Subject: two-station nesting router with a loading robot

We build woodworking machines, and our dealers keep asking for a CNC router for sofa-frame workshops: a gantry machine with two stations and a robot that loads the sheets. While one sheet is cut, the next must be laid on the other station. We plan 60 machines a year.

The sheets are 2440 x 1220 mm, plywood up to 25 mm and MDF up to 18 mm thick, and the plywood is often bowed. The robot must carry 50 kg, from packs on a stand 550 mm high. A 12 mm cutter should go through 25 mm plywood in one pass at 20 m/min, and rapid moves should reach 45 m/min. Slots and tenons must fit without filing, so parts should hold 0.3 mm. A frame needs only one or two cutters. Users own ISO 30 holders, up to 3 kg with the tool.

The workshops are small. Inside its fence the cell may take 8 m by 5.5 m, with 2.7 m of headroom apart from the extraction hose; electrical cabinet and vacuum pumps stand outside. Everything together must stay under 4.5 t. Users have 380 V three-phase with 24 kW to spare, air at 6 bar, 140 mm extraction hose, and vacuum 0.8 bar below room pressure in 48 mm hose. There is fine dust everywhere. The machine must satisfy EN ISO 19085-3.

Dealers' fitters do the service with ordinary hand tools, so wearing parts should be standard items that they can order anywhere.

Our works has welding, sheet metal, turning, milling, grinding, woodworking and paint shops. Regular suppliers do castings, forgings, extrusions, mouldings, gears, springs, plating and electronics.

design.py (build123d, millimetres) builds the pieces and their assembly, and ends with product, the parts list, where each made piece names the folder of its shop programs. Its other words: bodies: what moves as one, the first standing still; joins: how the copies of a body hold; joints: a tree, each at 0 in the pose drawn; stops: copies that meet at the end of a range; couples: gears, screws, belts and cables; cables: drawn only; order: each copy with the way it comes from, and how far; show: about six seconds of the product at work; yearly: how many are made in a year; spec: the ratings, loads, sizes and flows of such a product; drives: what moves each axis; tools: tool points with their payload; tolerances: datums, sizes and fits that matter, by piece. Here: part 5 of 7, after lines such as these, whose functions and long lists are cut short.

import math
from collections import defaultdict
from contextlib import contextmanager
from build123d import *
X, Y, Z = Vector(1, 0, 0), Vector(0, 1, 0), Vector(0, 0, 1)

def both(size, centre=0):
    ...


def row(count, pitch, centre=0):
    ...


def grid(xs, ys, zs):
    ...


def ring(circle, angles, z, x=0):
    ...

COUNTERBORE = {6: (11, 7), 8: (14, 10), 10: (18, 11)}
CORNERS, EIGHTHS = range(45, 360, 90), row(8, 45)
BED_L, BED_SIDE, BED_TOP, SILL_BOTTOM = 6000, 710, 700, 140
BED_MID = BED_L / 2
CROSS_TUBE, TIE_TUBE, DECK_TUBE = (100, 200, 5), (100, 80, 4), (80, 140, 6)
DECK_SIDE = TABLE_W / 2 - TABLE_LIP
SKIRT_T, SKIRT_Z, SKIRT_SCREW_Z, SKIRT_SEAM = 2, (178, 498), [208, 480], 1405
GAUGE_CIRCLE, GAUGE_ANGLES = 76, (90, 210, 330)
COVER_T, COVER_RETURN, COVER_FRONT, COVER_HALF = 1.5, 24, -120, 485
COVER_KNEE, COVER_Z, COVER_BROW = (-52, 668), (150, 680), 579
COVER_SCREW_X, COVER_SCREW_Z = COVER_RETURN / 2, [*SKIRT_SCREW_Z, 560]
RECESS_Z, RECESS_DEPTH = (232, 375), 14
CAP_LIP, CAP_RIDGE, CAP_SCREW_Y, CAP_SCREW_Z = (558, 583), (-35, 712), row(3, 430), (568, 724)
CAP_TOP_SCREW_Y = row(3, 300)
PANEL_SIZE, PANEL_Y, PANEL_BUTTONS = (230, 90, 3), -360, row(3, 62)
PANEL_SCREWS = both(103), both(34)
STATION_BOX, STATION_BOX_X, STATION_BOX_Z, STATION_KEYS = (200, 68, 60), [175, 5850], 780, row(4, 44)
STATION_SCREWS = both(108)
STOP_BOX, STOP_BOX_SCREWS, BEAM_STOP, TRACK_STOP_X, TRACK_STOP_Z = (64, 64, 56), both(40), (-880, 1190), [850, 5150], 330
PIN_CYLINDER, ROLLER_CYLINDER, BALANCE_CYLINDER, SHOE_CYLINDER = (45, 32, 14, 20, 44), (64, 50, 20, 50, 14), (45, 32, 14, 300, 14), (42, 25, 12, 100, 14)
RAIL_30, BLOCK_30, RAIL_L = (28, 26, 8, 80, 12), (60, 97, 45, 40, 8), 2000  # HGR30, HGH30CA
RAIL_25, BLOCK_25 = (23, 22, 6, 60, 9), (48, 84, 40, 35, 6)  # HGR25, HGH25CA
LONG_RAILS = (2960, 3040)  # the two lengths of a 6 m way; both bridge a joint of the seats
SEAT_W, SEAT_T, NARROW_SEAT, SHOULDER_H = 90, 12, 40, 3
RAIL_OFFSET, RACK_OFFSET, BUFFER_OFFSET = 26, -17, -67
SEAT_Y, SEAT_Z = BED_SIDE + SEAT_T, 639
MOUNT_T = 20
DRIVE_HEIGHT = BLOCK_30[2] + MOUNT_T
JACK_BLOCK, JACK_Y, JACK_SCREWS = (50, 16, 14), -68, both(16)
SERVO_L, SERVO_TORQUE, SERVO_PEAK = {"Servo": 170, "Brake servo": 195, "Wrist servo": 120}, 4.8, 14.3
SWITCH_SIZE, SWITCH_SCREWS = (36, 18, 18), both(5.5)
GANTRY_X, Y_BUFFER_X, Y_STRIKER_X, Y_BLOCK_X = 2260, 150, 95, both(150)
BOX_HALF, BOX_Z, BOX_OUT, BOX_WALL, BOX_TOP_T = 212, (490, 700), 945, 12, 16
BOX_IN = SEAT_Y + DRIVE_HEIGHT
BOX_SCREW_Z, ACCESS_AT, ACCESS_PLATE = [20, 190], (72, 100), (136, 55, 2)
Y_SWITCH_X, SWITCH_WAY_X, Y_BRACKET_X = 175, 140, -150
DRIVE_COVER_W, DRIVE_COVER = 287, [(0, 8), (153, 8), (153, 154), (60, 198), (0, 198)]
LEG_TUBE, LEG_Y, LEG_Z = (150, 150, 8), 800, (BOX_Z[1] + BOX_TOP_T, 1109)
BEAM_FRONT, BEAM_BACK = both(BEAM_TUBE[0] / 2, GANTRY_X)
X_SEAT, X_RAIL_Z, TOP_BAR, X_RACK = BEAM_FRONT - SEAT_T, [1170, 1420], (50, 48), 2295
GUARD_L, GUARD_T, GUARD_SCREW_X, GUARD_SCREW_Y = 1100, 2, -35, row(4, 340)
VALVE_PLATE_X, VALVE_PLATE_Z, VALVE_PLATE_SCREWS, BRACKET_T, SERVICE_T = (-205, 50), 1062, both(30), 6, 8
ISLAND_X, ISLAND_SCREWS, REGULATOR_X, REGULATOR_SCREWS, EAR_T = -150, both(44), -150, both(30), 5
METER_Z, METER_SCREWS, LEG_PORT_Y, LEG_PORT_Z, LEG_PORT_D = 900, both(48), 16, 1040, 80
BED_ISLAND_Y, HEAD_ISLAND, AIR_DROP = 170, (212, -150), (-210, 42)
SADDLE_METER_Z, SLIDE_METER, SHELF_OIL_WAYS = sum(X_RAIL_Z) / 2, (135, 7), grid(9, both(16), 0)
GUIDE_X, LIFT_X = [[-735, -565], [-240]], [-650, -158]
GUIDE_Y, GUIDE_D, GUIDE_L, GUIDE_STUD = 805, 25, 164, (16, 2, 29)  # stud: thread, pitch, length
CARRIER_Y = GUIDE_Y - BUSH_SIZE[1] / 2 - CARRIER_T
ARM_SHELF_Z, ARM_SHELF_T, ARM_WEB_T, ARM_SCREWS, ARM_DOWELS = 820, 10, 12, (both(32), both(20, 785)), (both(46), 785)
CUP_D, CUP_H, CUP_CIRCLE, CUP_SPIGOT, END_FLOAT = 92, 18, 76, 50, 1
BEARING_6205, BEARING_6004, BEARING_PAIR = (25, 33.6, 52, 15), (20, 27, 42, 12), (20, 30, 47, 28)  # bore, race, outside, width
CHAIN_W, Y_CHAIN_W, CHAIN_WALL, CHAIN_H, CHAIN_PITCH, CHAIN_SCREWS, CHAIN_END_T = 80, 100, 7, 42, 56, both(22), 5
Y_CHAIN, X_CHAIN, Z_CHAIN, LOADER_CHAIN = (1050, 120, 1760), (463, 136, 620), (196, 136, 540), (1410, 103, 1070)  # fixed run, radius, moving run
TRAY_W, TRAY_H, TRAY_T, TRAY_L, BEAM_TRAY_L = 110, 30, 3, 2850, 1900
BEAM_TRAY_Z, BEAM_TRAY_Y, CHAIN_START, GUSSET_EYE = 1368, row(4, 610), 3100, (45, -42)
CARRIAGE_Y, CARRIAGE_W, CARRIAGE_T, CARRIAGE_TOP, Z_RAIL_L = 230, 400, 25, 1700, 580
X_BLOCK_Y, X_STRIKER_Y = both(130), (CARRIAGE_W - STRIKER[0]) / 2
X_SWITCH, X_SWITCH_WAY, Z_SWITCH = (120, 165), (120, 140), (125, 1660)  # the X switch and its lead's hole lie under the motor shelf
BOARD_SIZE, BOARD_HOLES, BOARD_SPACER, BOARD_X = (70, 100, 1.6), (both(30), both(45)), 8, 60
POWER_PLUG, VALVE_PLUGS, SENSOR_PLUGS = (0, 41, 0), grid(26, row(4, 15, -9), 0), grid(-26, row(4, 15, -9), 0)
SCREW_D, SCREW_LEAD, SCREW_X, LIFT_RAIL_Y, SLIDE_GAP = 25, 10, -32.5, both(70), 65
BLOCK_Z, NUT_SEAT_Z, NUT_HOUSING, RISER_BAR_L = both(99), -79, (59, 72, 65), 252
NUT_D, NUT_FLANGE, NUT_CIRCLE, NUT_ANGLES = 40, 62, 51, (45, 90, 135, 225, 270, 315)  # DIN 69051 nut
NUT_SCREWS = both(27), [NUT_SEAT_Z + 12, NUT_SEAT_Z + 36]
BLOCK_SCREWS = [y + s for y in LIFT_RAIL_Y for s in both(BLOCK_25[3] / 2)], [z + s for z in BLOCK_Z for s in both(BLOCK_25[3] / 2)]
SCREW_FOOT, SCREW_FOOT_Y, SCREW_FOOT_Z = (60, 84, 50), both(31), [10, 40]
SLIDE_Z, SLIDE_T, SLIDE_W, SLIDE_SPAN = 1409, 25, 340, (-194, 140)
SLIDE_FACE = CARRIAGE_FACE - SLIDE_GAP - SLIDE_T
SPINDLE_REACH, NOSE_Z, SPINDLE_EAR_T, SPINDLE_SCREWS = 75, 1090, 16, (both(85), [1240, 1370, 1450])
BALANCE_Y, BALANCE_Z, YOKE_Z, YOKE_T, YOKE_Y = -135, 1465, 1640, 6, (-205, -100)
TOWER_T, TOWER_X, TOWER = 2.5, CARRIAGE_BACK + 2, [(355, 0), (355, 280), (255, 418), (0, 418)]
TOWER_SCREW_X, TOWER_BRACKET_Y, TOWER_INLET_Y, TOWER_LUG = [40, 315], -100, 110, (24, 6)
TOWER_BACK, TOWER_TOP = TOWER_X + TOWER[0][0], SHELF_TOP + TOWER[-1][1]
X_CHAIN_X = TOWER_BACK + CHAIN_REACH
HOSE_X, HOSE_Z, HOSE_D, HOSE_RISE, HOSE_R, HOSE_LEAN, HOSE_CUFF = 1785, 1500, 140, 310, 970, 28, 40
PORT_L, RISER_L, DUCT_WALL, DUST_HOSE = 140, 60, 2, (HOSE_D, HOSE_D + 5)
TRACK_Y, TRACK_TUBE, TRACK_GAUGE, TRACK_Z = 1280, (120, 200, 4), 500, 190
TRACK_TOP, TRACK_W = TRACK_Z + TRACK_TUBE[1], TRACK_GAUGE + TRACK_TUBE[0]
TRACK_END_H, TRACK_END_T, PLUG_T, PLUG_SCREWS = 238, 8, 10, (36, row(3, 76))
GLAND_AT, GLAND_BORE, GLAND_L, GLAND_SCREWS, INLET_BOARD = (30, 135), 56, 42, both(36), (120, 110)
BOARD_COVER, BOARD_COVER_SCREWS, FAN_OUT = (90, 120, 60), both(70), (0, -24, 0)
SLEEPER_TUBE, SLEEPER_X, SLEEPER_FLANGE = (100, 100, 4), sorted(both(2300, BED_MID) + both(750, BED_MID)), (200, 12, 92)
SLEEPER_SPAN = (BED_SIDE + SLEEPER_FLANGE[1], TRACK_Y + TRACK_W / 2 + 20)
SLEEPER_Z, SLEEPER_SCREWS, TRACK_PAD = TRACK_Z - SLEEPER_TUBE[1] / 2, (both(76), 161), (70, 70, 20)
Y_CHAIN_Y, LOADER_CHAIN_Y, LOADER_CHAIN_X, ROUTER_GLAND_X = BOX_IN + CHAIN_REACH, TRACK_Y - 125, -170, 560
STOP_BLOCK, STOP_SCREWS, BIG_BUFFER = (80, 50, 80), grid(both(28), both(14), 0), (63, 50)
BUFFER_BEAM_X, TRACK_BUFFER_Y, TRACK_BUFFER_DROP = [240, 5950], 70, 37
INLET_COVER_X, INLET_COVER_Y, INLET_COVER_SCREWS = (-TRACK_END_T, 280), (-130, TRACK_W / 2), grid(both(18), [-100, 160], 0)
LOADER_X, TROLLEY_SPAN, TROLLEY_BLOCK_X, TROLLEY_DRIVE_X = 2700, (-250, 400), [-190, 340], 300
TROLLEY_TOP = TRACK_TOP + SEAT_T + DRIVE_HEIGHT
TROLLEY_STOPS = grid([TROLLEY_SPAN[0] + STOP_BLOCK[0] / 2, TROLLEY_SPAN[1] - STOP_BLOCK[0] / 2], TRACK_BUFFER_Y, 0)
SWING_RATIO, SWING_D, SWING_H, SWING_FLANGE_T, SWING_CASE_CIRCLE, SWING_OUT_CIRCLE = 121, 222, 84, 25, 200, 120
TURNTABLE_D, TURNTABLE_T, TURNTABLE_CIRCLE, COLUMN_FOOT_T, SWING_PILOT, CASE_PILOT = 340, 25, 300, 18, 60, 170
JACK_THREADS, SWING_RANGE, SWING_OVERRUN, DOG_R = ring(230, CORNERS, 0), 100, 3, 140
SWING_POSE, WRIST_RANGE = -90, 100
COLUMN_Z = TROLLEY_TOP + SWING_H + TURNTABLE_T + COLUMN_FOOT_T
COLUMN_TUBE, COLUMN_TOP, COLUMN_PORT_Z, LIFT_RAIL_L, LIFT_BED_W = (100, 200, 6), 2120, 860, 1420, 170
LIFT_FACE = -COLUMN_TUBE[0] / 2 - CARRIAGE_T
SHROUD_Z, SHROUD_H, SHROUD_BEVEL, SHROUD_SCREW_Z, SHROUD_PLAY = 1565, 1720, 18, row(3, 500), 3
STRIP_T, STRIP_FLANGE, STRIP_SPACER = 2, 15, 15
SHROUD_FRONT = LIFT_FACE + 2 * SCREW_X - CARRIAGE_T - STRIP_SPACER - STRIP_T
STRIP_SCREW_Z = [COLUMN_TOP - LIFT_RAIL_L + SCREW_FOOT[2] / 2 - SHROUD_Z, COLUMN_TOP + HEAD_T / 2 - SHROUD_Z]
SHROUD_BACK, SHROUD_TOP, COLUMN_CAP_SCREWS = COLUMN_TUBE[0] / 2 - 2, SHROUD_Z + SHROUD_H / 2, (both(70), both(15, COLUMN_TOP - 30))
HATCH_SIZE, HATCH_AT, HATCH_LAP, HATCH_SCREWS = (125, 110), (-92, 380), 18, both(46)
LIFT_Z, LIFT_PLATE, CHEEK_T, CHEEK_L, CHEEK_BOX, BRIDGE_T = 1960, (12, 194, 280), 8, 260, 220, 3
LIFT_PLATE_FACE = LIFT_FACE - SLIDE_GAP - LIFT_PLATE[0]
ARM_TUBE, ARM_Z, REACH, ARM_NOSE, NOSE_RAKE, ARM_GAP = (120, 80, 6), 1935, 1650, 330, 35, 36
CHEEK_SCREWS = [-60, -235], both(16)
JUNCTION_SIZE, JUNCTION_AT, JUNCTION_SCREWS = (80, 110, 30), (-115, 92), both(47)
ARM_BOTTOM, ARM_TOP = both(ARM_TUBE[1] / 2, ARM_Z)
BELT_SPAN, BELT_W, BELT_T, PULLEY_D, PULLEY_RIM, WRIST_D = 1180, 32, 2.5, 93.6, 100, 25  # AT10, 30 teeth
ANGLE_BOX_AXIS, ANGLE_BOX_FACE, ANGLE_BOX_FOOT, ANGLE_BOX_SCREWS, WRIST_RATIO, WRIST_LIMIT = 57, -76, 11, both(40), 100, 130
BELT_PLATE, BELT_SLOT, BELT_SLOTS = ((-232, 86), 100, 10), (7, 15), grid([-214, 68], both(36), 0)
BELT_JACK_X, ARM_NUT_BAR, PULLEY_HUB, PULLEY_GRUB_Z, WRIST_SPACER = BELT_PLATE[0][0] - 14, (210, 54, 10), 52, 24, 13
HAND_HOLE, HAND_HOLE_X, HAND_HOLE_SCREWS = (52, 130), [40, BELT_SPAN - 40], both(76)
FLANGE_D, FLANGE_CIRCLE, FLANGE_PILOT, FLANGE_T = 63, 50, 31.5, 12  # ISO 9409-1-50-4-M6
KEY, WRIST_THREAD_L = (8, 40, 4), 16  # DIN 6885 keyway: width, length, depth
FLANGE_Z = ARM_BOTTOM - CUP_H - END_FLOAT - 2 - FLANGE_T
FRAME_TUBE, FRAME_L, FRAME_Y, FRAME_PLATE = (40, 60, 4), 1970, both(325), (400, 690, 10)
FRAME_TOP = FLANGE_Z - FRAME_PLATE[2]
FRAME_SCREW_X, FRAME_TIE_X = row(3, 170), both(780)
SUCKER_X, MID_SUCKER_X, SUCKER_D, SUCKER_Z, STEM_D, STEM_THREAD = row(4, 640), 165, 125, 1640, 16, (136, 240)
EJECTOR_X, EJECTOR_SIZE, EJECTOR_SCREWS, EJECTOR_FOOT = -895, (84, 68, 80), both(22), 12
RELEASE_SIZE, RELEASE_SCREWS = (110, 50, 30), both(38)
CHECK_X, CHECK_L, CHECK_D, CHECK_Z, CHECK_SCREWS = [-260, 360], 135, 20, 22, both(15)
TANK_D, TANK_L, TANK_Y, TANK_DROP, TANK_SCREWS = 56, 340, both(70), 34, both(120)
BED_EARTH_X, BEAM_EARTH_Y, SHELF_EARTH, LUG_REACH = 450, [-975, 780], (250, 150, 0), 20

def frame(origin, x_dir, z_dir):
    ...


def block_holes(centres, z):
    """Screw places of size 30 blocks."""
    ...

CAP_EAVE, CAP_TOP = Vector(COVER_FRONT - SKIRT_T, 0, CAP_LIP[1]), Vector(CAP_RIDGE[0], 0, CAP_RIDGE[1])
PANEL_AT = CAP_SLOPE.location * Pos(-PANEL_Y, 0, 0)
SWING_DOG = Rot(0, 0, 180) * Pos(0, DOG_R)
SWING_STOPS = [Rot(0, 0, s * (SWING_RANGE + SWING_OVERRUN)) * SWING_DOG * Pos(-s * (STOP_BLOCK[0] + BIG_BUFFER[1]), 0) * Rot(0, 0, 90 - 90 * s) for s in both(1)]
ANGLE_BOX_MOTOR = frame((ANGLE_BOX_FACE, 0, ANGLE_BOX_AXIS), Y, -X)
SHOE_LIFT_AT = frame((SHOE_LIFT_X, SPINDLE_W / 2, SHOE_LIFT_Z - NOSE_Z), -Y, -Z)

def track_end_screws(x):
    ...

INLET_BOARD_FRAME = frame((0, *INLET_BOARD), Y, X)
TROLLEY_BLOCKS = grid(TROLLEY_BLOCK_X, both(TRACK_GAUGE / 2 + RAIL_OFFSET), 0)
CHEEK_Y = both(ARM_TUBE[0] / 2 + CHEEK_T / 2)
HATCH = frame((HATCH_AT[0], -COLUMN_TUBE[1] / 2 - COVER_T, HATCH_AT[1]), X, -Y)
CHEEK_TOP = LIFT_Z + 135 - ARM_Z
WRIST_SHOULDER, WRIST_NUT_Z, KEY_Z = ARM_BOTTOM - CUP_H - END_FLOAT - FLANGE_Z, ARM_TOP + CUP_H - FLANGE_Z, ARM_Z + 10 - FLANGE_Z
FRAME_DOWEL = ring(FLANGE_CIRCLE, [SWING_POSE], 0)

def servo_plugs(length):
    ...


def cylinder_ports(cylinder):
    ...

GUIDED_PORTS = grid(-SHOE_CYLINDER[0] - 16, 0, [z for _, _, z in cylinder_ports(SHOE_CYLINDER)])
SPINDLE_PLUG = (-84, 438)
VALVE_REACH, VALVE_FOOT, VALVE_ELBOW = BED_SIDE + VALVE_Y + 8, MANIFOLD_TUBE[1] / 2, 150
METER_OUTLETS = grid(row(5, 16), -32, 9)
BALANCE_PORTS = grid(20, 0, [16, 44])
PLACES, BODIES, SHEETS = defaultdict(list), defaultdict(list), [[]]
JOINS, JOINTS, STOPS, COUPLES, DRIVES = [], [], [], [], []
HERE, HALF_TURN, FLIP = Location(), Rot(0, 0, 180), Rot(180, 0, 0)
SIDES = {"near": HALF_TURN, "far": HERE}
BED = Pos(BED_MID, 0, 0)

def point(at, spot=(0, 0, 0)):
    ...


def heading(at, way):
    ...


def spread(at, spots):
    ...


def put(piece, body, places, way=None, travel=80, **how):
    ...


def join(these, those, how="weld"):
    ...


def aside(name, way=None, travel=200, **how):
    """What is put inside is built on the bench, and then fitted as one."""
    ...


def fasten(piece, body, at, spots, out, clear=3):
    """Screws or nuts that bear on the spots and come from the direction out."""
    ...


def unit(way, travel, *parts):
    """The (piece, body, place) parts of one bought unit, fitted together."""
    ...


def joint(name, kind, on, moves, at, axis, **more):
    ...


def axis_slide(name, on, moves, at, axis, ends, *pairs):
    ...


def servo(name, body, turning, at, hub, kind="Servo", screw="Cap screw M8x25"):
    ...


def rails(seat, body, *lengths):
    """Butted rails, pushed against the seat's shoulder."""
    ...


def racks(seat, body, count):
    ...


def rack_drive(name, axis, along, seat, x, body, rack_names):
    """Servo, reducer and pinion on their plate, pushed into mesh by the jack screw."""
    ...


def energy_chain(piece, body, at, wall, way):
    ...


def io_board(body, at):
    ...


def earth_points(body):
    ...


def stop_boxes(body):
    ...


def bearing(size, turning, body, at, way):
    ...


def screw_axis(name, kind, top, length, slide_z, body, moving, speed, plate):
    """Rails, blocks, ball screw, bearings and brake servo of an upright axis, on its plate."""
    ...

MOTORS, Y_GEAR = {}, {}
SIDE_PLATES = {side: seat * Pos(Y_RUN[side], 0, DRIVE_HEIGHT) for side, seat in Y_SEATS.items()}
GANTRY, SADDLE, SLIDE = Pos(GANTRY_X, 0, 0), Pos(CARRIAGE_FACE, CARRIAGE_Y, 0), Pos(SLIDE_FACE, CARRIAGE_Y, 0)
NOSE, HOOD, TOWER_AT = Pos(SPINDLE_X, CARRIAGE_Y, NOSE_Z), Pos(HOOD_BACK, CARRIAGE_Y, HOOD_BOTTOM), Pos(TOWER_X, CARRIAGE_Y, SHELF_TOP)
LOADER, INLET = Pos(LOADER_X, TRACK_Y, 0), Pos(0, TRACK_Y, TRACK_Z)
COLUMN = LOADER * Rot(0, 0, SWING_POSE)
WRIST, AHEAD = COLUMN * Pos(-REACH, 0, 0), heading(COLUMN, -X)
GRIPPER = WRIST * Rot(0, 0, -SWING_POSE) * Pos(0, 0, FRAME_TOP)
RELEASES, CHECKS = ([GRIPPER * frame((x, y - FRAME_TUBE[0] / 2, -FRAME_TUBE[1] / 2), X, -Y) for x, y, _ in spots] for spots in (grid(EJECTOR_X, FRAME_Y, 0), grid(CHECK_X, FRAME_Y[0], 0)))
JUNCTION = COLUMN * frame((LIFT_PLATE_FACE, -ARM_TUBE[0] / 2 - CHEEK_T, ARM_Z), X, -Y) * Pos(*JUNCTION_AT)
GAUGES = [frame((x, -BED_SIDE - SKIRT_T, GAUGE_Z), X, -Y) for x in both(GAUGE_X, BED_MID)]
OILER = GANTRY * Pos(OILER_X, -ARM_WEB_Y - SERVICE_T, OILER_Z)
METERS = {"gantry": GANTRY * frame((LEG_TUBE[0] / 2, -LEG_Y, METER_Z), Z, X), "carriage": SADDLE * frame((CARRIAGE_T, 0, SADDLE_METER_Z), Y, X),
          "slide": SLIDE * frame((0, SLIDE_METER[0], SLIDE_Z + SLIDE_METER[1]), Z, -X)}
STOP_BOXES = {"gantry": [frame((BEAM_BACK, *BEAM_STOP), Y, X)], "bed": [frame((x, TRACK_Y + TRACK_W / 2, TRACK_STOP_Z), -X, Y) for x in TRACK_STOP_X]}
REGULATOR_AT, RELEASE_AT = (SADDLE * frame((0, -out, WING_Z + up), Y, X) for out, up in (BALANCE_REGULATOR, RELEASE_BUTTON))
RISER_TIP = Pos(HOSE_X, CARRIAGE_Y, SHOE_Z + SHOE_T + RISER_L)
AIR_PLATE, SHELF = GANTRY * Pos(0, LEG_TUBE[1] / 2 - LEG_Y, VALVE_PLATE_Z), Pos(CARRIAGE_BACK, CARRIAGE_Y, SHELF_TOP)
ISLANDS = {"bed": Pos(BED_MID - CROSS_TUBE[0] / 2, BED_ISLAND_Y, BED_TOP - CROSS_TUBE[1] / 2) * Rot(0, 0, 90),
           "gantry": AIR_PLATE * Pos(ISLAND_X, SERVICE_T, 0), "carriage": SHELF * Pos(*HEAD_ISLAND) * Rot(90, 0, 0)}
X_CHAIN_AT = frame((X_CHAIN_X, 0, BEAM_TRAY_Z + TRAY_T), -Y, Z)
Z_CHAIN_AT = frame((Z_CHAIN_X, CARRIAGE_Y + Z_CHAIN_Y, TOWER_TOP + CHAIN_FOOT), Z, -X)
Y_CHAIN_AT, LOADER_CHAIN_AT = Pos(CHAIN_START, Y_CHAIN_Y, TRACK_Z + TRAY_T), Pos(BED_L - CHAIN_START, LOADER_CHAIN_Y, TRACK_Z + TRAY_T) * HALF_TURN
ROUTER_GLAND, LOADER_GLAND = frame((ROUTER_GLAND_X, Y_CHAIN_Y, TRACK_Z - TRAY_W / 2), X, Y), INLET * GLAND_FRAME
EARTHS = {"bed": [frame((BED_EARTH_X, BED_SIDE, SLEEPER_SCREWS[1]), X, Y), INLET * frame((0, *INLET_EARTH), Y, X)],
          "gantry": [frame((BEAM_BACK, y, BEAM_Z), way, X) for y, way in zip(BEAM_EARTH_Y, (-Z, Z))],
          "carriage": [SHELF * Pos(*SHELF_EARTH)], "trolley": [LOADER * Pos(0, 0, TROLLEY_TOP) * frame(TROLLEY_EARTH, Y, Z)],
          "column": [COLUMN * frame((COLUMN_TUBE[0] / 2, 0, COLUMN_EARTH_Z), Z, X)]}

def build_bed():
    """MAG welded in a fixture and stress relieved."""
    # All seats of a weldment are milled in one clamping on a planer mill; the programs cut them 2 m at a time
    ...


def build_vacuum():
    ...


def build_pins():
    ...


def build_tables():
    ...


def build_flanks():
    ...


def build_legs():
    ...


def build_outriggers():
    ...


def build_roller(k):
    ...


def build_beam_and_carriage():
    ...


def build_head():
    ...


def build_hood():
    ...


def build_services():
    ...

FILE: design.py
def build_covers():
    for (side, turn), s in zip(SIDES.items(), both(1)):
        at = GANTRY * turn * Pos(0, BOX_OUT + SKIRT_T, BOX_Z[0])
        with aside(side + " drive cover", Y * s):
            shell = put("Drive cover", "gantry", at)
            for end in both(1):
                shell += join(put("Drive cover side", "gantry", at * Pos(end * (DRIVE_COVER_W + COVER_T) / 2, 0, 0), heading(at, X * end)), shell[:1])
            join(put("Drive cover flange", "gantry", at, -Y * s), shell)
        fasten("Button screw M5x10", "gantry", at, grid(both(BOX_HALF - BOX_WALL / 2), 0, BOX_SCREW_Z), Y)
    for k, stem in enumerate(PLACES["Valve plug"]):
        put("Valve lever", f"zone {k + 1}", stem * Pos(0, 0, VALVE_REACH), -Y)
        fasten("Button screw M5x10", f"zone {k + 1}", stem, [(0, 0, VALVE_REACH + 16)], Z)
    for at in GAUGES:
        JOINS.append([*unit(-Y, 80, ("Gauge", "bed", at), ("Gauge dial", "bed", at)), "crimp"])
        fasten("Cap screw M3x8", "bed", at, ring(GAUGE_CIRCLE, GAUGE_ANGLES, 3), Z)
    for x in STATION_BOX_X:
        at = frame((x, -DECK_SIDE, STATION_BOX_Z), X, -Y)
        keys = zip(("Green button", "Yellow button", "Green button", "Stop button"), spread(at, grid(STATION_KEYS, 0, STATION_BOX[2])))
        unit(-Y, 80, ("Button station", "bed", at), ("Station end", "bed", at), *[(piece, "bed", key) for piece, key in keys])
        fasten("Button screw M5x10", "bed", at, grid(STATION_SCREWS, 0, 5), Z)
    for end, turn in (("head", HERE), ("tail", HALF_TURN)):
        at = BED * turn * Pos(-BED_MID, 0, 0)
        out, panel = heading(at, -X), at * PANEL_AT
        with aside(end + " cover", out):
            cover = put("End cover", "bed", at * Pos(0, 0, COVER_Z[0]))
            join(put("Recess panel", "bed", at * Pos(COVER_FRONT + COVER_T, 0, RECESS_Z[1]), -out), cover)  # TIG stitches
            join(fasten("Clinch nut M5", "bed", at, grid(COVER_FRONT + COVER_T, CAP_SCREW_Y, CAP_SCREW_Z[0]), X), cover, "press")
        for s in both(1):
            fasten("Button screw M6x10", "bed", at, grid(COVER_SCREW_X, s * (BED_SIDE + COVER_T), COVER_SCREW_Z), Y * s)
        with aside(end + " cap", out):
            cap = put("End cap", "bed", at * Pos(0, 0, BED_TOP))
            join(fasten("Clinch nut M5", "bed", panel, grid(*PANEL_SCREWS, -SKIRT_T), -Z), cap, "press")
            put("Key panel", "bed", panel, heading(panel, Z))
            fasten("Button screw M5x10", "bed", panel, grid(*PANEL_SCREWS, PANEL_SIZE[2]), Z)
            fasten("Metal button", "bed", panel, grid(PANEL_BUTTONS, 0, PANEL_SIZE[2]), Z)
            fasten("Button nut", "bed", panel, grid(PANEL_BUTTONS, 0, 0), -Z)
        fasten("Button screw M5x8", "bed", at, grid(CAP_EAVE.X, CAP_SCREW_Y, CAP_SCREW_Z[0]) + grid(-SKIRT_T, CAP_TOP_SCREW_Y, CAP_SCREW_Z[1]), -X)


def stop_block(body, at, screw, grip):
    name, = put("Stop block", body, at, heading(at, Z))
    fasten(screw, body, at * Pos(0, 0, -grip), STOP_SCREWS, -Z)
    return name


def build_track():
    track = BED * Pos(0, TRACK_Y, 0)
    lines = [track * turn * Pos(0, TRACK_GAUGE / 2, 0) for turn in SIDES.values()]
    seats = [line * Pos(0, 0, TRACK_TOP + SEAT_T) for line in lines]
    feet, under = grid(SLEEPER_X, both(TRACK_GAUGE / 2, TRACK_Y), 0), TRACK_Z - SLEEPER_TUBE[1]
    beams = [INLET * Pos(x, 0, TRACK_END_H) * turn for x, turn in zip(BUFFER_BEAM_X, (HERE, HALF_TURN))]
    with aside("track weldment", Y):
        tubes = put("Track tube", "bed", lines[0] * Pos(0, 0, TRACK_Z + TRACK_TUBE[1] / 2))
        sleepers = put("Sleeper", "bed", spread(HERE, grid(SLEEPER_X, TRACK_Y, SLEEPER_Z)), -Z)
        tubes += put("Outer track tube", "bed", lines[1] * Pos(0, 0, TRACK_Z + TRACK_TUBE[1] / 2), Z)
        join(sleepers, tubes)
        flanges = put("Sleeper flange", "bed", spread(HERE, grid(SLEEPER_X, BED_SIDE, SLEEPER_SCREWS[1])), -Y)
        pads = put("Sleeper pad", "bed", spread(Pos(0, 0, under), feet), -Z)
        for k, sleeper in enumerate(sleepers):
            join([flanges[k], *pads[2 * k:2 * k + 2]], [sleeper])
        for line, seat, tube in zip(lines, seats, tubes):
            for s in both(1):
                join(put("Track bulkhead", "bed", line * Pos(s * (BED_L - PLUG_T) / 2, 0, TRACK_Z + TRACK_TUBE[1] / 2), heading(line, X * s)), [tube])
            for x in row(3, RAIL_L):
                join(put("Guide seat", "bed", seat * Pos(x, 0), Z), [tube])
        trays = []
        for turn, pair in zip(SIDES.values(), (sleepers[:2], sleepers[2:])):
            trays += join(put("Bed tray", "bed", [BED * Pos(0, y, TRACK_Z) * turn for y in (Y_CHAIN_Y, LOADER_CHAIN_Y)], Z), pair)
        join(put("Gland plate", "bed", ROUTER_GLAND, -Z), trays[:1])
        join(put("Buffer beam", "bed", beams, Z, 160), tubes)
        put("Nut M20", "bed", [at * FLIP for at in spread(Pos(0, 0, under - TRACK_PAD[2]), feet)], -Z)
        put("Levelling foot", "bed", spread(HERE, feet), -Z)
    fasten("Cap screw M6x20", "bed", HERE, grid([at + x for at in SLEEPER_X for x in SLEEPER_SCREWS[0]], SLEEPER_SPAN[0], SLEEPER_SCREWS[1]), Y)
    energy_chain("Loader chain", "bed", LOADER_CHAIN_AT, TRAY_T, Z)
    for seat in seats:
        rails(seat * Pos(0, RAIL_OFFSET), "bed", *LONG_RAILS)
    rack_names = racks(seats[1], "bed", 6)

    top = LOADER * Pos(0, 0, TROLLEY_TOP)
    put("Guide block 30", "trolley", spread(top * Pos(0, 0, -DRIVE_HEIGHT), TROLLEY_BLOCKS), -X, 3200)
    with aside("trolley deck", Z):
        put("Trolley plate", "trolley", top)
        strikers = [stop_block("trolley", top * Pos(x, y, -MOUNT_T) * FLIP, "Cap screw M10x35", MOUNT_T) for x, y, _ in TROLLEY_STOPS]
        for stop in SWING_STOPS:
            stop_block("trolley", top * stop, "Cap screw M10x35", MOUNT_T)
            fasten("Big buffer", "trolley", top * stop, [(STOP_BLOCK[0] / 2, 0, SWING_H / 2)], X)
        end = top * Pos(LOADER_CHAIN_X, LOADER_CHAIN_Y - TRACK_Y, -MOUNT_T)
        put("Chain end", "trolley", end, -Z)
        fasten("Cap screw M5x25", "trolley", end, grid(0, CHAIN_SCREWS, MOUNT_T), Z)
    fasten("Cap screw M8x30", "trolley", top, block_holes(TROLLEY_BLOCKS, 0), Z)
    earth_points("trolley")
    rubbers = [fasten("Big buffer", "bed", at, [(DECK_TUBE[0] / 2, y, -TRACK_BUFFER_DROP)], X)[0] for at, y in zip(beams, both(-TRACK_BUFFER_Y))]
    for piece, turn in (("Inlet plate", HERE), ("Track end", HALF_TURN)):
        at = track * turn * Pos(-BED_MID, 0, TRACK_Z)
        with aside(piece.lower() + " unit", heading(at, -X)):
            put(piece, "bed", at)
            if piece == "Inlet plate":
                io_board("bed", at * INLET_BOARD_FRAME)
                put("Board cover", "bed", at * INLET_BOARD_FRAME, X)
                fasten("Button screw M5x10", "bed", at * INLET_BOARD_FRAME, grid(0, BOARD_COVER_SCREWS, 4), Z)
        fasten("Cap screw M6x20", "bed", at, track_end_screws(-TRACK_END_T), -X)
    earth_points("bed")
    stop_boxes("bed")
    put("Inlet cover", "bed", INLET * Pos(0, 0, TRACK_END_H), Z)
    fasten("Button screw M5x10", "bed", beams[0] * Pos(0, 0, SKIRT_T), INLET_COVER_SCREWS, Z)
    for at in (ROUTER_GLAND, LOADER_GLAND):
        put("Conduit gland", "bed", at, heading(at, Z))
        fasten("Button screw M5x10", "bed", at, grid(GLAND_SCREWS, GLAND_SCREWS, 5), Z)
    ends = [x - s * (DECK_TUBE[0] / 2 + BIG_BUFFER[1]) - end - LOADER_X for x, s, end in zip(BUFFER_BEAM_X, both(1), TROLLEY_SPAN)]
    axis_slide("loader travel", "bed", "trolley", (LOADER_X, TRACK_Y, TRACK_TOP + SEAT_T), X, ends, *zip(strikers, rubbers))
    rack_drive("travel", "loader travel", X, seats[1], LOADER_X + TROLLEY_DRIVE_X - BED_MID, "trolley", rack_names)


def build_column():
    top, disc = LOADER * Pos(0, 0, TROLLEY_TOP), COLUMN * Pos(0, 0, TROLLEY_TOP + SWING_H)
    _, output, hub = unit(Z, 100, ("Swing reducer", "trolley", top), ("Swing output", "column", top), ("Swing input", "swing rotor", top * FLIP))
    fasten("Cap screw M10x40", "trolley", top, ring(SWING_CASE_CIRCLE, EIGHTHS, SWING_FLANGE_T), Z)
    joint("loader swing", "hinge", "trolley", "column", point(top, (0, 0, SWING_H - 16)), Z, range=both(SWING_RANGE, -SWING_POSE))
    motor = servo("swing", "trolley", "swing rotor", top * FLIP, hub)
    COUPLES.append({"follows": "swing rotor", "drive": "loader swing", "ratio": -SWING_RATIO, "between": [hub, output], "unit": True})
    DRIVES.append({"joint": "loader swing", "by": motor, "rated": round(SERVO_TORQUE * SWING_RATIO * 0.8), "peak": round(SERVO_PEAK * SWING_RATIO * 0.8), "speed": 60})
    with aside("turntable", Z, 100):
        put("Turntable", "column", disc)
        stop_block("column", disc * SWING_DOG * FLIP, "Cap screw M10x30", TURNTABLE_T - COUNTERBORE[10][1])
    fasten("Cap screw M10x30", "column", disc, ring(SWING_OUT_CIRCLE, EIGHTHS, TURNTABLE_T - COUNTERBORE[10][1]), Z)
    with aside("column weldment", Z):
        tube = put("Column", "column", COLUMN * Pos(0, 0, COLUMN_Z))
        join(put("Column base", "column", COLUMN * Pos(0, 0, COLUMN_Z - COLUMN_FOOT_T), -Z), tube)
        seat, = join(put("Column seat", "column", COLUMN * Pos(LIFT_FACE, 0, COLUMN_TOP), AHEAD), tube)
    fasten("Cap screw M12x35", "column", COLUMN, ring(TURNTABLE_CIRCLE, EIGHTHS, COLUMN_Z), Z)
    join(fasten("Eye bush", "column", COLUMN, [(COLUMN_TUBE[0] / 2, 0, COLUMN_PORT_Z)], X), tube, "snap")
    earth_points("column")
    screw_axis("loader lift", "Lift", COLUMN * Pos(LIFT_FACE, 0, COLUMN_TOP), LIFT_RAIL_L, LIFT_Z, "column", "arm", 333, seat)
    root, shroud = COLUMN * Pos(LIFT_PLATE_FACE, 0, 0), COLUMN * Pos(0, 0, SHROUD_Z)
    with aside("lift carriage", AHEAD):
        plate = put("Lift plate", "arm", root * Pos(0, 0, LIFT_Z))
        cheeks = join(put("Arm cheek", "arm", spread(root, grid(0, CHEEK_Y, ARM_Z)), AHEAD), plate)
        join(put("Cheek bridge", "arm", root * Pos(0, 0, ARM_Z + CHEEK_TOP), Z, 180), cheeks)
    fasten("Cap screw M6x45", "arm", root * Pos(0, 0, LIFT_Z), grid(0, *BLOCK_SCREWS), -X)
    fasten("Cap screw M6x25", "arm", root * Pos(0, 0, LIFT_Z), grid(0, *NUT_SCREWS), -X)
    put("Column strip", "column", shroud, Z, SHROUD_H + 30)
    for z, spacer, screw in zip(STRIP_SCREW_Z, ("Long spacer", "Short spacer"), ("Cap screw M6x60", "Cap screw M6x30")):
        put(spacer, "column", [shroud * frame((SHROUD_FRONT + STRIP_T, y, z), Y, X) for y in SCREW_FOOT_Y], *((-Z, 60) if z < 0 else (Z, 320)))
        fasten(screw, "column", shroud, grid(SHROUD_FRONT, SCREW_FOOT_Y, z), -X)
    for side, at in zip(SIDES, (shroud, shroud * FLIP)):
        with aside(side + " column cover", heading(at, -Y), 100):
            cover = put("Column cover", "column", at)
            join(fasten("Clinch nut M5", "column", at * HATCH, grid(0, HATCH_SCREWS, -COVER_T), -Z), cover, "press")
            put("Grease hatch", "column", at * HATCH, heading(at, -Y))
            fasten("Button screw M5x6", "column", at * HATCH, grid(0, HATCH_SCREWS, COVER_T), Z)
        fasten("Button screw M6x10", "column", at, grid(0, -COLUMN_TUBE[1] / 2 - COVER_T, SHROUD_SCREW_Z), -Y)
    put("Column cap", "column", COLUMN * Pos(0, 0, SHROUD_TOP), Z, 400)
    fasten("Button screw M6x10", "column", COLUMN, grid(COLUMN_TUBE[0] / 2 + COVER_T, *COLUMN_CAP_SCREWS), X)


def build_arm():
    root, box_at, shaft_at = COLUMN * Pos(LIFT_PLATE_FACE, 0, ARM_Z), WRIST * Pos(BELT_SPAN, 0, ARM_TOP + BELT_PLATE[2]), WRIST * Pos(0, 0, FLANGE_Z)
    upper, lower, floor = WRIST * Pos(0, 0, ARM_TOP), WRIST * Pos(0, 0, ARM_BOTTOM) * FLIP, CUP_H - BEARING_6205[3]
    jack, grub = upper * Pos(BELT_SPAN + BELT_JACK_X, 0) * Rot(0, 0, -90), (WRIST_D / 2 + 10, ARM_Z + PULLEY_GRUB_Z)
    joint("loader wrist", "hinge", "arm", "cup frame", point(WRIST, (0, 0, ARM_Z)), Z, range=both(WRIST_RANGE, SWING_POSE))
    joint("wrist pulley", "hinge", "arm", "wrist pulley", box_at.position, Z)
    with aside("arm unit", AHEAD, 300):
        tube = put("Loader arm", "arm", WRIST * Pos(0, 0, ARM_Z))
        join(put("Arm nut bar", "arm", spread(root, grid(0, both((ARM_TUBE[0] - ARM_NUT_BAR[2]) / 2 - ARM_TUBE[2]), 0)), -AHEAD, 240), tube)
        with aside("belt set", AHEAD, BELT_SPAN + ARM_NOSE + PULLEY_RIM):
            driver, driven = unit(None, 0, ("Pulley", "wrist pulley", WRIST * Pos(BELT_SPAN, 0, ARM_Z)), ("Pulley", "cup frame", WRIST * Pos(0, 0, ARM_Z)))
            belt, = put("Wrist belt", "arm", WRIST * Pos(BELT_SPAN / 2, 0, ARM_Z), in_place="threaded")
        with aside("wrist drive", Z):
            put("Gearbox plate", "arm", upper * Pos(BELT_SPAN, 0))
            _, output, hub = unit(Z, 80, ("Angle gearbox", "arm", box_at), ("Angle output", "wrist pulley", box_at), ("Angle input", "wrist rotor", box_at * ANGLE_BOX_MOTOR))
            fasten("Cap screw M6x20", "arm", box_at, grid(ANGLE_BOX_SCREWS, ANGLE_BOX_SCREWS, ANGLE_BOX_FOOT), Z)
            motor = servo("wrist", "arm", "wrist rotor", box_at * ANGLE_BOX_MOTOR, hub, "Wrist servo")
        fasten("Set screw", "wrist pulley", WRIST, [(BELT_SPAN, *grub)], Y)
        with aside("wrist spindle", -Z, 160):
            shaft = put("Wrist shaft", "cup frame", shaft_at)
            inner, _ = bearing("6205", "cup frame", "arm", lower * Pos(0, 0, floor + END_FLOAT), Z)  # floats; the upper one carries the load
            join([inner], shaft, "press")
            put("Bearing housing", "arm", lower, Z, 150)
            for k in range(2):
                put("Wrist spacer", "cup frame", WRIST * Pos(0, 0, ARM_BOTTOM - floor - END_FLOAT + k * WRIST_SPACER), Z, 130)
            put("Parallel key", "cup frame", shaft_at * Pos(KEY[2] - WRIST_D / 2, 0, KEY_Z), AHEAD)
        fasten("Cap screw M6x25", "arm", lower, ring(CUP_CIRCLE, CORNERS, CUP_H), Z)
        put("Wrist spacer", "cup frame", upper * Pos(0, 0, floor - WRIST_SPACER), Z)
        put("Bearing housing", "arm", upper, Z)
        fasten("Cap screw M6x25", "arm", upper, ring(CUP_CIRCLE, CORNERS, CUP_H), Z)
        bearing("6205", "cup frame", "arm", upper * Pos(0, 0, floor), Z)
        put("Shaft nut", "cup frame", upper * Pos(0, 0, CUP_H), Z)
        fasten("Set screw", "cup frame", WRIST, [(0, *grub)], Y)
        put("Jack lug", "arm", jack, Z)
        fasten("Cap screw M6x20", "arm", jack, grid(JACK_SCREWS, 0, JACK_BLOCK[2]), Z)
        fasten("Nut M6", "arm", jack, [(0, -JACK_BLOCK[1] / 2, JACK_BLOCK[2] / 2)], -Y)
        fasten("Cap screw M6x30", "arm", jack, [(0, BELT_PLATE[0][0] - BELT_JACK_X - 30, JACK_BLOCK[2] / 2)], -Y)
        fasten("Cap screw M6x16", "arm", box_at, BELT_SLOTS, Z)
        for x in HAND_HOLE_X:
            at = WRIST * frame((x, ARM_TUBE[0] / 2, ARM_Z), X, Y)
            put("Hand hole cover", "arm", at, heading(at, Z))
            fasten("Button screw M5x8", "arm", at, grid(HAND_HOLE_SCREWS, 0, COVER_T), Z)
    for s in both(1):
        fasten("Cap screw M10x25", "arm", root, grid(CHEEK_SCREWS[0], s * (ARM_TUBE[0] / 2 + CHEEK_T), CHEEK_SCREWS[1]), Y * s)
    put("Junction box", "arm", JUNCTION, heading(JUNCTION, Z))
    fasten("Button screw M5x10", "arm", JUNCTION, grid(JUNCTION_SCREWS, 0, 3), Z)
    COUPLES.append({"follows": "wrist pulley", "drive": "loader wrist", "between": [driver, driven], "belt": belt})
    COUPLES.append({"follows": "wrist rotor", "drive": "wrist pulley", "ratio": WRIST_RATIO, "between": [hub, output], "unit": True})
    DRIVES.append({"joint": "loader wrist", "by": motor, "rated": WRIST_LIMIT, "peak": WRIST_LIMIT, "speed": 60})  # the drive's limit; the belt bears 135 N m


def build_gripper():
    width, height, _ = FRAME_TUBE
    with aside("gripper", -Z):
        bars = put("Frame bar", "cup frame", GRIPPER * Pos(0, FRAME_Y[0], -height / 2))
        ties = put("Frame tie", "cup frame", spread(GRIPPER, grid(FRAME_TIE_X, 0, -height / 2)), Y)
        join(bars + put("Frame bar", "cup frame", GRIPPER * Pos(0, FRAME_Y[1], -height / 2), Y), ties)  # TIG
        plate = put("Frame plate", "cup frame", GRIPPER, Z)
        join(put("Dowel 6x16", "cup frame", spread(GRIPPER, FRAME_DOWEL), Z), plate, "press")
        fasten("Cap screw M8x80", "cup frame", GRIPPER, grid(FRAME_SCREW_X, FRAME_Y, FRAME_PLATE[2]), Z)
        fasten("Locking nut M8", "cup frame", GRIPPER, grid(FRAME_SCREW_X, FRAME_Y, -height), -Z)
        for k, (x, y, z) in enumerate(grid(SUCKER_X, FRAME_Y, -height) + [(MID_SUCKER_X, 0, 0)]):
            with aside(f"sucker {k + 1}", -Z, 120):
                unit(None, 0, *[(piece, "cup frame", GRIPPER * Pos(x, y, SUCKER_Z - FRAME_TOP)) for piece in ("Cup stem", "Suction cup")])
                put("Stem nut", "cup frame", GRIPPER * Pos(x, y, z) * FLIP, Z, 110)
        fasten("Stem nut", "cup frame", GRIPPER, grid(SUCKER_X, FRAME_Y, 0) + [(MID_SUCKER_X, 0, FRAME_PLATE[2])], Z)
        put("Ejector", "cup frame", spread(GRIPPER, grid(EJECTOR_X, FRAME_Y, 0)), Z)
        fasten("Cap screw M5x80", "cup frame", GRIPPER * Pos(EJECTOR_X, 0), grid(EJECTOR_SCREWS, FRAME_Y, EJECTOR_FOOT), Z, 75)
        fasten("Locking nut M5", "cup frame", GRIPPER * Pos(EJECTOR_X, 0), grid(EJECTOR_SCREWS, FRAME_Y, -height), -Z)
        for piece, seats, screw, spots in (("Release valve", RELEASES, "Cap screw M5x80", grid(RELEASE_SCREWS, 0, RELEASE_SIZE[2])),
                                           ("Check valve", CHECKS, "Cap screw M5x55", grid(CHECK_SCREWS, 0, EAR_T))):
            put(piece, "cup frame", seats, -Y)
            for at in seats:
                fasten(screw, "cup frame", at, spots, Z)
                fasten("Locking nut M5", "cup frame", at, [(x, y, -width) for x, y, _ in spots], -Z)
        put("Vacuum tank", "cup frame", spread(GRIPPER, grid(0, TANK_Y, 0)), -Z)
        fasten("Button screw M6x16", "cup frame", GRIPPER, grid(TANK_SCREWS, TANK_Y, FRAME_PLATE[2]), Z)
    fasten("Cap screw M6x20", "cup frame", GRIPPER, ring(FLANGE_CIRCLE, CORNERS, 0), -Z)


build_bed()
build_vacuum()
build_pins()
build_tables()
build_flanks()
build_track()
build_legs()
build_outriggers()
build_roller(1)
build_services()
build_beam_and_carriage()
build_head()
build_hood()
build_roller(0)
build_covers()
build_column()
build_arm()
build_gripper()


# ---------------------------------------------------------------- cables, air tubes and hoses

CABLES, BEND_RATIO, BOW = [], 3.6, None
SPINDLE_D, POWER_D, CONTROL_D, ENCODER_D, AIR_D, SENSOR_D, OIL_D, CONDUIT_D = 16, 9, 8, 6.5, 6, 4, 4, 54
EARTH_D, CORE_D = 4.5, 2.5
RUBBER, AIR, OIL_LINE, VACUUM, EARTH = "black rubber", "#15161a plastic", "#d8c070 plastic", "#5a4636 plastic", "#8fb43a plastic"


def laid(corners):
    """Points and directions along a run with round corners."""
    ways = [(b[1] - a[1]).normalized() for a, b in zip(corners, corners[1:])]
    through = []
    for (body, spot, radius), before, after in zip(corners, [ways[0], *ways], [*ways, ways[-1]]):
        back = radius * math.tan(math.radians(before.get_angle(after) / 2))
        for at, along in ((spot - before * back, before), (spot + after * back, after)):
            if not through or (at - Vector(through[-1][1])).length > 1:
                through.append([body, [round(v, 2) for v in at], [round(v, 4) for v in along]])
    return through


def cable(d, *way, finish=RUBBER):
    """way: a body's name, then the corners that it carries, and so on; a corner is a point, or [point, radius]. At BOW the cable arches freely from one run to the next."""
    runs, body = [[]], None
    for item in way:
        if item is BOW:
            runs.append([])
        elif isinstance(item, str):
            body = item
        else:
            spot, radius = item if isinstance(item, list) else (item, BEND_RATIO * d)
            runs[-1].append((body, Vector(spot), radius))
    CABLES.append({"d": d, "finish": finish, "through": [spot for run in runs for spot in laid(run)]})


def along(at, *spots):
    return [point(at, spot) for spot in spots]


def lanes(lower, upper, spindle=None):
    """Diameter and place (across, up) of each line in a chain's two layers; the spindle's line has a lane of its own beside them."""
    places = {"spindle": (SPINDLE_D, spindle, 0)} if spindle else {}
    for layer, up in ((lower, -6), (upper, 6)):
        edge = -sum(d + 0.4 for d in layer.values()) / 2 - (12 if spindle else 0)
        for name, d in layer.items():
            places[name] = d, edge + d / 2 + 0.2, up
            edge += d + 0.4
    return places


def bundle(loom):
    """Place of each line where the loom is laced round, the thickest in the middle."""
    spiral, places = [ring(k / 30, [7 * k], 0)[0][:2] for k in range(1600)], {}
    for name in sorted(loom, key=lambda line: -loom[line][0]):
        places[name] = next(spot for spot in spiral if all(2 * math.dist(spot, at) > loom[name][0] + loom[line][0] for line, at in places.items()))
    return places


def chain_bend(at, chain, across, up):
    fixed, radius, _ = chain
    return [[point(at, (fixed + radius - up, across, CHAIN_H / 2 + z)), radius - up] for z in (up, 2 * radius - up)]


def servo_plug(line):
    """The corner in front of a servo's socket, and the socket."""
    motor, _, kind = line.rpartition(" ")
    at, length = MOTORS[motor]
    x, _, z = servo_plugs(length)[kind == "encoder"]
    return along(at, (x + (40 if kind == "power" else 50), 0, z), (x, 0, z))


def board_plug(at, spot, rise):
    return along(at * Pos(0, 0, BOARD_SPACER + BOARD_SIZE[2]) * Pos(*spot), (0, 0, rise), (0, 0, 0))

def earth_end(body, k=0):
    """The corner in front of an earth lug, and its barrel."""
    return along(EARTHS[body][k], (LUG_REACH + 20, 0, 3), (LUG_REACH, 0, 3))


def servo_lines(kind, d, *motors):
    return {f"{motor} {kind}": d for motor in motors}


ROUTER_LOOM = lanes({"earth": EARTH_D, "beam stop": SENSOR_D, **servo_lines("power", POWER_D, "Y near", "Z"), "head control": CONTROL_D,
                     **servo_lines("power", POWER_D, "X", "Y far"), "far switch": SENSOR_D},
                    {"near switch": SENSOR_D, "Y near encoder": ENCODER_D, "gantry control": CONTROL_D, "gantry air": AIR_D, "head air": AIR_D, "spindle signal": ENCODER_D,
                     **servo_lines("encoder", ENCODER_D, "Z", "X", "Y far")}, spindle=32)
HEAD_LOOM = lanes({"Z power": POWER_D, "head control": CONTROL_D, "earth": EARTH_D, "X power": POWER_D},
                  {"head air": AIR_D, "head oil": OIL_D, "spindle signal": ENCODER_D, **servo_lines("encoder", ENCODER_D, "Z", "X")}, spindle=22)
SLIDE_LANES = {"spindle": -19, "spindle signal": -6.5, "drawbar": 0.5, "seal air": 7, "shoe up": 13.5, "shoe down": 20, "slide oil": 25.5}
LOADER_LOOM = lanes({"earth": EARTH_D, **servo_lines("power", POWER_D, "swing", "travel", "loader lift", "wrist"), "gripper control": CONTROL_D},
                    {**servo_lines("encoder", ENCODER_D, "swing", "travel", "loader lift", "wrist"), "gripper air": CONTROL_D})
NEAR_LINES = ["near switch", "beam stop", "Y near encoder", "Y near power", "gantry control", "gantry air"]
ROUTER_BUNDLE, LOADER_BUNDLE = bundle(ROUTER_LOOM), bundle(LOADER_LOOM)
BEAM_BUNDLE = bundle({**{line: ROUTER_LOOM[line] for line in ["earth", *NEAR_LINES]}, **dict.fromkeys(("head oil", "front oil", "rear oil"), HEAD_LOOM["head oil"])})
GLAND_RIM = ring(48, row(6, 18, 90), GLAND_L / 2)  # lines that stay on the bed and the track
HEAD_BOARD, LOADER_BOARD = SHELF * Pos(BOARD_X, 0, 0), INLET * INLET_BOARD_FRAME
Y_LOOM_Z, X_LOOM_Z = TRACK_Z + TRAY_T + CHAIN_H / 2, BEAM_TRAY_Z + TRAY_T + CHAIN_H / 2


def y_switch_way(s, y):
    """From inside a drive box, through the side plate, to its rear switch."""
    face = s * (BOX_IN - MOUNT_T - SWITCH_SIZE[2] / 2)
    return along(GANTRY * Pos(0, 0, SEAT_Z + BUFFER_OFFSET), (SWITCH_WAY_X, y, 0), (SWITCH_WAY_X, face, 0), (Y_SWITCH_X - 8, face, 0))


def behind_beam(line, *ys):
    """In line with the gussets' eyes."""
    x, z = BEAM_BUNDLE[line]
    return grid(BEAM_BACK + GUSSET_EYE[0] + x, list(ys), BEAM_TRAY_Z + GUSSET_EYE[1] + z)


def z_chain_way(line, low, drop):
    """From the level low in the tower, over the Z chain, down to the level drop on the slide."""
    rising, falling = (point(Z_CHAIN_AT, (0, SLIDE_LANES[line], CHAIN_H / 2 + z)) for z in (0, 2 * Z_CHAIN[1]))
    return [(rising.X, rising.Y, low), *chain_bend(Z_CHAIN_AT, Z_CHAIN, SLIDE_LANES[line], 0), "slide", (falling.X, falling.Y, drop)]


def behind_spindle(level):
    return grid(SLIDE_FACE - 6.5, both(40, CARRIAGE_Y), level)


def spindle_plug(x, drop):
    return along(NOSE, (x, SPINDLE_PLUG[0], drop - NOSE_Z), (x, *SPINDLE_PLUG))


def near_leg_way(line, y):
    """Through the gussets behind the beam, to the near leg."""
    far, near = behind_beam(line, *both(-BEAM_TRAY_Y[2] - 150))
    x, _, z = far
    start = [(x + 25, y, z), far]
    if line == "gantry control":
        end = point(ISLANDS["gantry"], (35, 100, 0))
        return [*start, (x, end.Y, z), (x, end.Y, end.Z), end]
    if line == "gantry air":
        over, *rest = along(AIR_PLATE * Pos(REGULATOR_X, -25, 0), (56, 100, 39), (56, 0, 39), (22, 0, 12))
        return [*start, (x, over.Y, z), (x, over.Y, over.Z), over, *rest]
    if line == "beam stop":
        end = point(STOP_BOXES["gantry"][0], (0, STOP_BOX[1] / 2, STOP_BOX[2] / 2))
        return [*start, near, (end.X, end.Y, z), end]
    y = BEAM_BUNDLE[line][1] - LEG_Y - LEG_PORT_Y - 5
    start += [near, (x + 25, y, z), *grid([x + 25, GANTRY_X], y, LEG_PORT_Z - BEAM_BUNDLE[line][0]), (GANTRY_X, y, BOX_Z[1] - 35)]
    if line == "near switch":
        return [*start, (GANTRY_X + SWITCH_WAY_X, y, BOX_Z[1] - 45), *y_switch_way(-1, y)]
    front, end = servo_plug(line)
    return [*start, (front.X, y - 40, BOX_Z[1] - 50), front, end]


def tower_way(line, y, z):
    """From the tower's inlet to the line's end."""
    inside = (TOWER_BACK - 50, y, z)
    if line.startswith("spindle"):
        drop, socket = (1445, -20) if line == "spindle" else (1470, -3)
        way = z_chain_way(line, z, drop)
        return [(way[0][0], y, z), *way, *spindle_plug(socket, drop)]
    if line == "earth":
        return [inside, *earth_end("carriage")]
    if line == "head control":
        return [inside, (TOWER_X + 110, y, z - 20), *board_plug(HEAD_BOARD, POWER_PLUG, 130)]
    if line == "head air":
        return [inside, (inside[0], CARRIAGE_Y + HEAD_ISLAND[1], z), *along(ISLANDS["carriage"], (90, 60, 0), (35, 60, 0))]
    if line == "head oil":
        end = point(METERS["carriage"], (SHELF_OIL_WAYS[1][1], 32, 9))
        return [(end.X, y, z), (end.X, end.Y, z), end]
    front, end = servo_plug(line)
    return [inside, front, end] if line[0] == "X" else [inside, (TOWER_X + 150, y, z), (front.X, front.Y, CARRIAGE_TOP + 90), front, end]


def head_way(line, x, y):
    """From behind the beam's far end through the X chain."""
    _, across, up = HEAD_LOOM[line]
    lane, over, inlet = X_CHAIN_X + across, X_LOOM_Z + 30 + up, (CARRIAGE_Y + TOWER_INLET_Y + 10 + across, X_LOOM_Z + 2 * X_CHAIN[1] - up)
    return [(x, y, over), (lane, y, over), (lane, 650, over), (lane, 450, X_LOOM_Z + up),
            *chain_bend(X_CHAIN_AT, X_CHAIN, across, up), "carriage", (lane, *inlet), *tower_way(line, *inlet)]


def wire_router():
    for line, (d, across, up) in ROUTER_LOOM.items():
        (u, v), y, top = ROUTER_BUNDLE[line], Y_CHAIN_Y + across, Y_LOOM_Z + 2 * Y_CHAIN[1] - up
        start, foot = along(ROUTER_GLAND, (u, v - 3, GLAND_L / 2), (u, v - 3, -v - 100))
        way = ["bed", start, foot, (foot.X, foot.Y, 290 - u), (foot.X + 300, y, 250 + up), (foot.X + 500, y, Y_LOOM_Z + up), *chain_bend(Y_CHAIN_AT, Y_CHAIN, across, up), "gantry"]
        out_x, leg_y = BEAM_BACK + 70 + v, LEG_Y + LEG_PORT_Y + 4 + u
        up_the_leg = [*grid(GANTRY_X + 88 + up, y, [top, SEAT_Z - 15]), (GANTRY_X + 20 + v, leg_y, LEG_Z[0] - 20), *grid([GANTRY_X + 10 + v, out_x], leg_y, LEG_PORT_Z - v)]
        if line == "far switch":
            way += [*grid(GANTRY_X + 105, y, [top, SEAT_Z + BUFFER_OFFSET]), *y_switch_way(1, y)]
        elif line.startswith("Y far"):
            front, end = servo_plug(line)
            way += [(front.X, y, top), (front.X, y, front.Z), front, end]
        elif line in NEAR_LINES:
            way += up_the_leg + near_leg_way(line, leg_y)
        elif line == "earth":
            under, lug = earth_end("gantry")
            way += [*up_the_leg, *behind_beam(line, leg_y, -700), under + Vector(12, 110, 3), under, lug]
            cable(d, "gantry", lug, under, *along(OILER, (62, -95, 230), (45, -80, 140), (45, -80, 108)), finish=EARTH)
            cable(d, "gantry", *earth_end("gantry", 1)[::-1], *head_way(line, out_x, leg_y), finish=EARTH)
        else:
            way += up_the_leg + head_way(line, out_x, leg_y)
        cable(d, *way, finish=EARTH if line == "earth" else RUBBER)
    for plate in SIDE_PLATES.values():  # on to the front switch, under the strikers
        loop = [(x, y, 0) for x, ys in zip(both(Y_SWITCH_X + 18), ((-9, -48), (-48, -9))) for y in ys]
        cable(SENSOR_D, "gantry", *along(plate * Pos(0, BUFFER_OFFSET, -MOUNT_T - SWITCH_SIZE[2] / 2), *loop))
    cable(EARTH_D, "bed", *along(ROUTER_GLAND, GLAND_RIM[5], (*GLAND_RIM[5][:2], BED_SIDE + 6 - Y_CHAIN_Y)), *earth_end("bed"), finish=EARTH)


def wire_head():
    island = ISLANDS["carriage"]
    for plug, across in zip(VALVE_PLUGS, row(4, 12)):
        cable(SENSOR_D, "carriage", *board_plug(HEAD_BOARD, plug, 118)[::-1], *along(island, (-65, 126, across), (-35, 126, across)))
    cable(SENSOR_D, "carriage", *board_plug(HEAD_BOARD, SENSOR_PLUGS[3], 270)[::-1], *along(SADDLE * Pos(-9, *Z_SWITCH), (0, 30, 90), (0, 30, 0), (0, 8, 0)))
    cable(SENSOR_D, "carriage", *board_plug(HEAD_BOARD, SENSOR_PLUGS[2], 230)[::-1],
          *along(SHELF, *grid(*X_SWITCH_WAY, [240, -MOUNT_T - 13]), (X_SWITCH[0], X_SWITCH[1] - 8, -MOUNT_T - 13)))
    cable(SENSOR_D, "carriage", *board_plug(HEAD_BOARD, SENSOR_PLUGS[1], 265)[::-1], *along(RELEASE_AT, (132, 210, 17), (42, 210, 17), (42, 210, -48), (42, 110, -48), (0, 0, -48), (0, 0, -26)))
    for line, x, socket in (("drawbar", -24, 10), ("seal air", -12, 22)):
        cable(AIR_D, "carriage", *along(island, (x, 142, 10), (x, 230, 10)), *z_chain_way(line, 1740, 1485), *spindle_plug(socket, 1485), finish=AIR)
    for k, (line, port) in enumerate(zip(("shoe up", "shoe down"), GUIDED_PORTS)):
        level, (front, end) = 1541 - 8 * k, along(NOSE * SHOE_LIFT_AT * Pos(*port), (8 * k - 36, 0, 0), (0, 0, 0))
        cable(AIR_D, "carriage", *along(island, (12 * k, 142, 0), (12 * k, 230, 0)), *z_chain_way(line, 1740, level), *behind_spindle(level), (front.X, front.Y, level), front, end, finish=AIR)
    # the balance has air all the time, from the island's gallery through its regulator
    outlet, inlet = spread(REGULATOR_AT, BALANCE_PORTS)
    front, end = along(SADDLE * Pos(0, BALANCE_Y, BALANCE_Z) * Pos(*cylinder_ports(BALANCE_CYLINDER)[1]), (0, -40, 0), (0, 0, 0))
    cable(AIR_D, "carriage", *along(island, (-20, 142, -18), (-20, 258, -18)), *along(inlet, (128, 70, -35), (50, 70, -35), (25, 70, 0), (25, 0, 0), (0, 0, 0)), finish=AIR)
    way = along(outlet, (0, 0, 0), (38, 0, 0), (38, 64, 7))
    cable(AIR_D, "carriage", *way, (front.X, front.Y, way[-1].Z), front, end, finish=AIR)
    cable(DUST_HOSE[1], "carriage", (HOSE_X, CARRIAGE_Y, HOSE_Z), "brush shoe", RISER_TIP.position, finish="#dcc6aa plastic")


def pipe_gantry():
    island, run_x, drop_y = ISLANDS["gantry"], GANTRY_X + AIR_DROP[0] - 10, GUIDE_Y + AIR_DROP[1]
    ports = [(GANTRY_X + x + 6 * s, ARM_SHELF_Z + z) for x, s in zip(LIFT_X, (1, -1)) for _, _, z in cylinder_ports(ROLLER_CYLINDER)[::s]]
    for (x, z), shift in zip(ports, row(4, 7)):
        drop_x, level = GANTRY_X + AIR_DROP[0] + shift, VALVE_PLATE_Z - 12 + shift
        near, far = along(island, (-35, 70, shift - 12), (10, 142, shift - 12))
        for s, start in ((-1, [near, (run_x, near.Y, level)]), (1, [far, (far.X, GUARD_L / 2 + 40, level)])):
            cable(AIR_D, "gantry", *start, (run_x, s * CARRIER_Y, level), *grid(drop_x, s * drop_y, [level, z]), (x, s * drop_y, z), finish=AIR)
    cable(AIR_D, "gantry", *along(island, (-22, -30, 10), (-66, -30, 10), (-66, 35, 10), (-35, 35, 10)), finish=AIR)
    cable(SENSOR_D, "gantry", *along(island, (35, 30, 15), (330, 30, 15)), *along(OILER, (90, 0, 147), (30, -50, 147), (30, -50, 108)))


def oil_line(*way):
    cable(OIL_D, *way, finish=OIL_LINE)


def pipe_oil():
    """The pump feeds the router's twelve guide blocks and its ball nut. The racks are brushed with grease, and the loader's blocks and nut have nipples."""
    oil_line("gantry", *along(OILER, (82, -70, 34), (110, -70, 34), (110, 20, 2)), *along(METERS["gantry"], (32, 60, 9), (32, 32, 9)))
    outlets = spread(METERS["gantry"], METER_OUTLETS)
    starts = [along(at, (0, 0, 0), (0, -23, 0)) for at in outlets[:2]]
    starts += [along(at, (0, 0, 0), (0, -out, 0), (120, -out, 36)) + behind_beam(line, *both(700)) for at, out, line in zip(outlets[2:], (80, 74, 68), ("rear oil", "front oil", "head oil"))]
    end, gap = BLOCK_30[1] / 2, Y_BLOCK_X[0] - Y_BLOCK_X[1]
    nipples = [[(40, 0, 200), (40, 0, 0), (0, 0, 0)], [(48, 0, 216), (48, 0, -40), (gap + 40, 0, -40), (gap + 40, 0, 0), (gap, 0, 0)]]
    for k, start in enumerate(starts[:4]):
        oil_line("gantry", *start, *along(GANTRY * Pos(Y_BLOCK_X[1] + end, both(SEAT_Y + 36)[k // 2], SEAT_Z + RAIL_OFFSET), *nipples[k % 2]))
    corner, = behind_beam("head oil", LEG_Y - 20)
    oil_line("gantry", *starts[4], corner, *head_way("head oil", *corner[:2]))
    for s in both(1):
        for z in X_RAIL_Z:
            up = z - SADDLE_METER_Z
            oil_line("carriage", *along(METERS["carriage"], (32 * s, math.copysign(32, up), 9), (32 * s, up, 9), ((X_BLOCK_Y[1] - end) * s, up, 9)))
    start, (over, inlet) = point(METERS["carriage"], (SHELF_OIL_WAYS[0][1], 32, 9)), along(METERS["slide"], (109, 0, 9), (55, 0, 9))
    oil_line("carriage", start, (start.X, start.Y, 1770), *z_chain_way("slide oil", 1770, over.Z), *behind_spindle(over.Z), over, inlet)
    lane, end = SLIDE_T + SLIDE_GAP - 31, BLOCK_Z[1] - BLOCK_25[1] / 2
    for at, y, z in zip(spread(METERS["slide"], METER_OUTLETS), (LIFT_RAIL_Y[1], NUT_FLANGE / 2, LIFT_RAIL_Y[0], *LIFT_RAIL_Y), (-end, None, -end, end, end)):
        way, level = along(at, (0, 64, 0), (0, 84, 0), (0, 84, -lane - 9)), SLIDE * Pos(lane, 0, at.position.Z)
        round_the_screw = [(0, 48, 0), (18, 20, 0), (18, -20, 0), (0, -48, 0)] if y < 0 else []
        oil_line("slide", *way, *along(level, *round_the_screw, (0, y, 0)), *([point(SLIDE, (lane, y, SLIDE_Z + z))] if z else []))
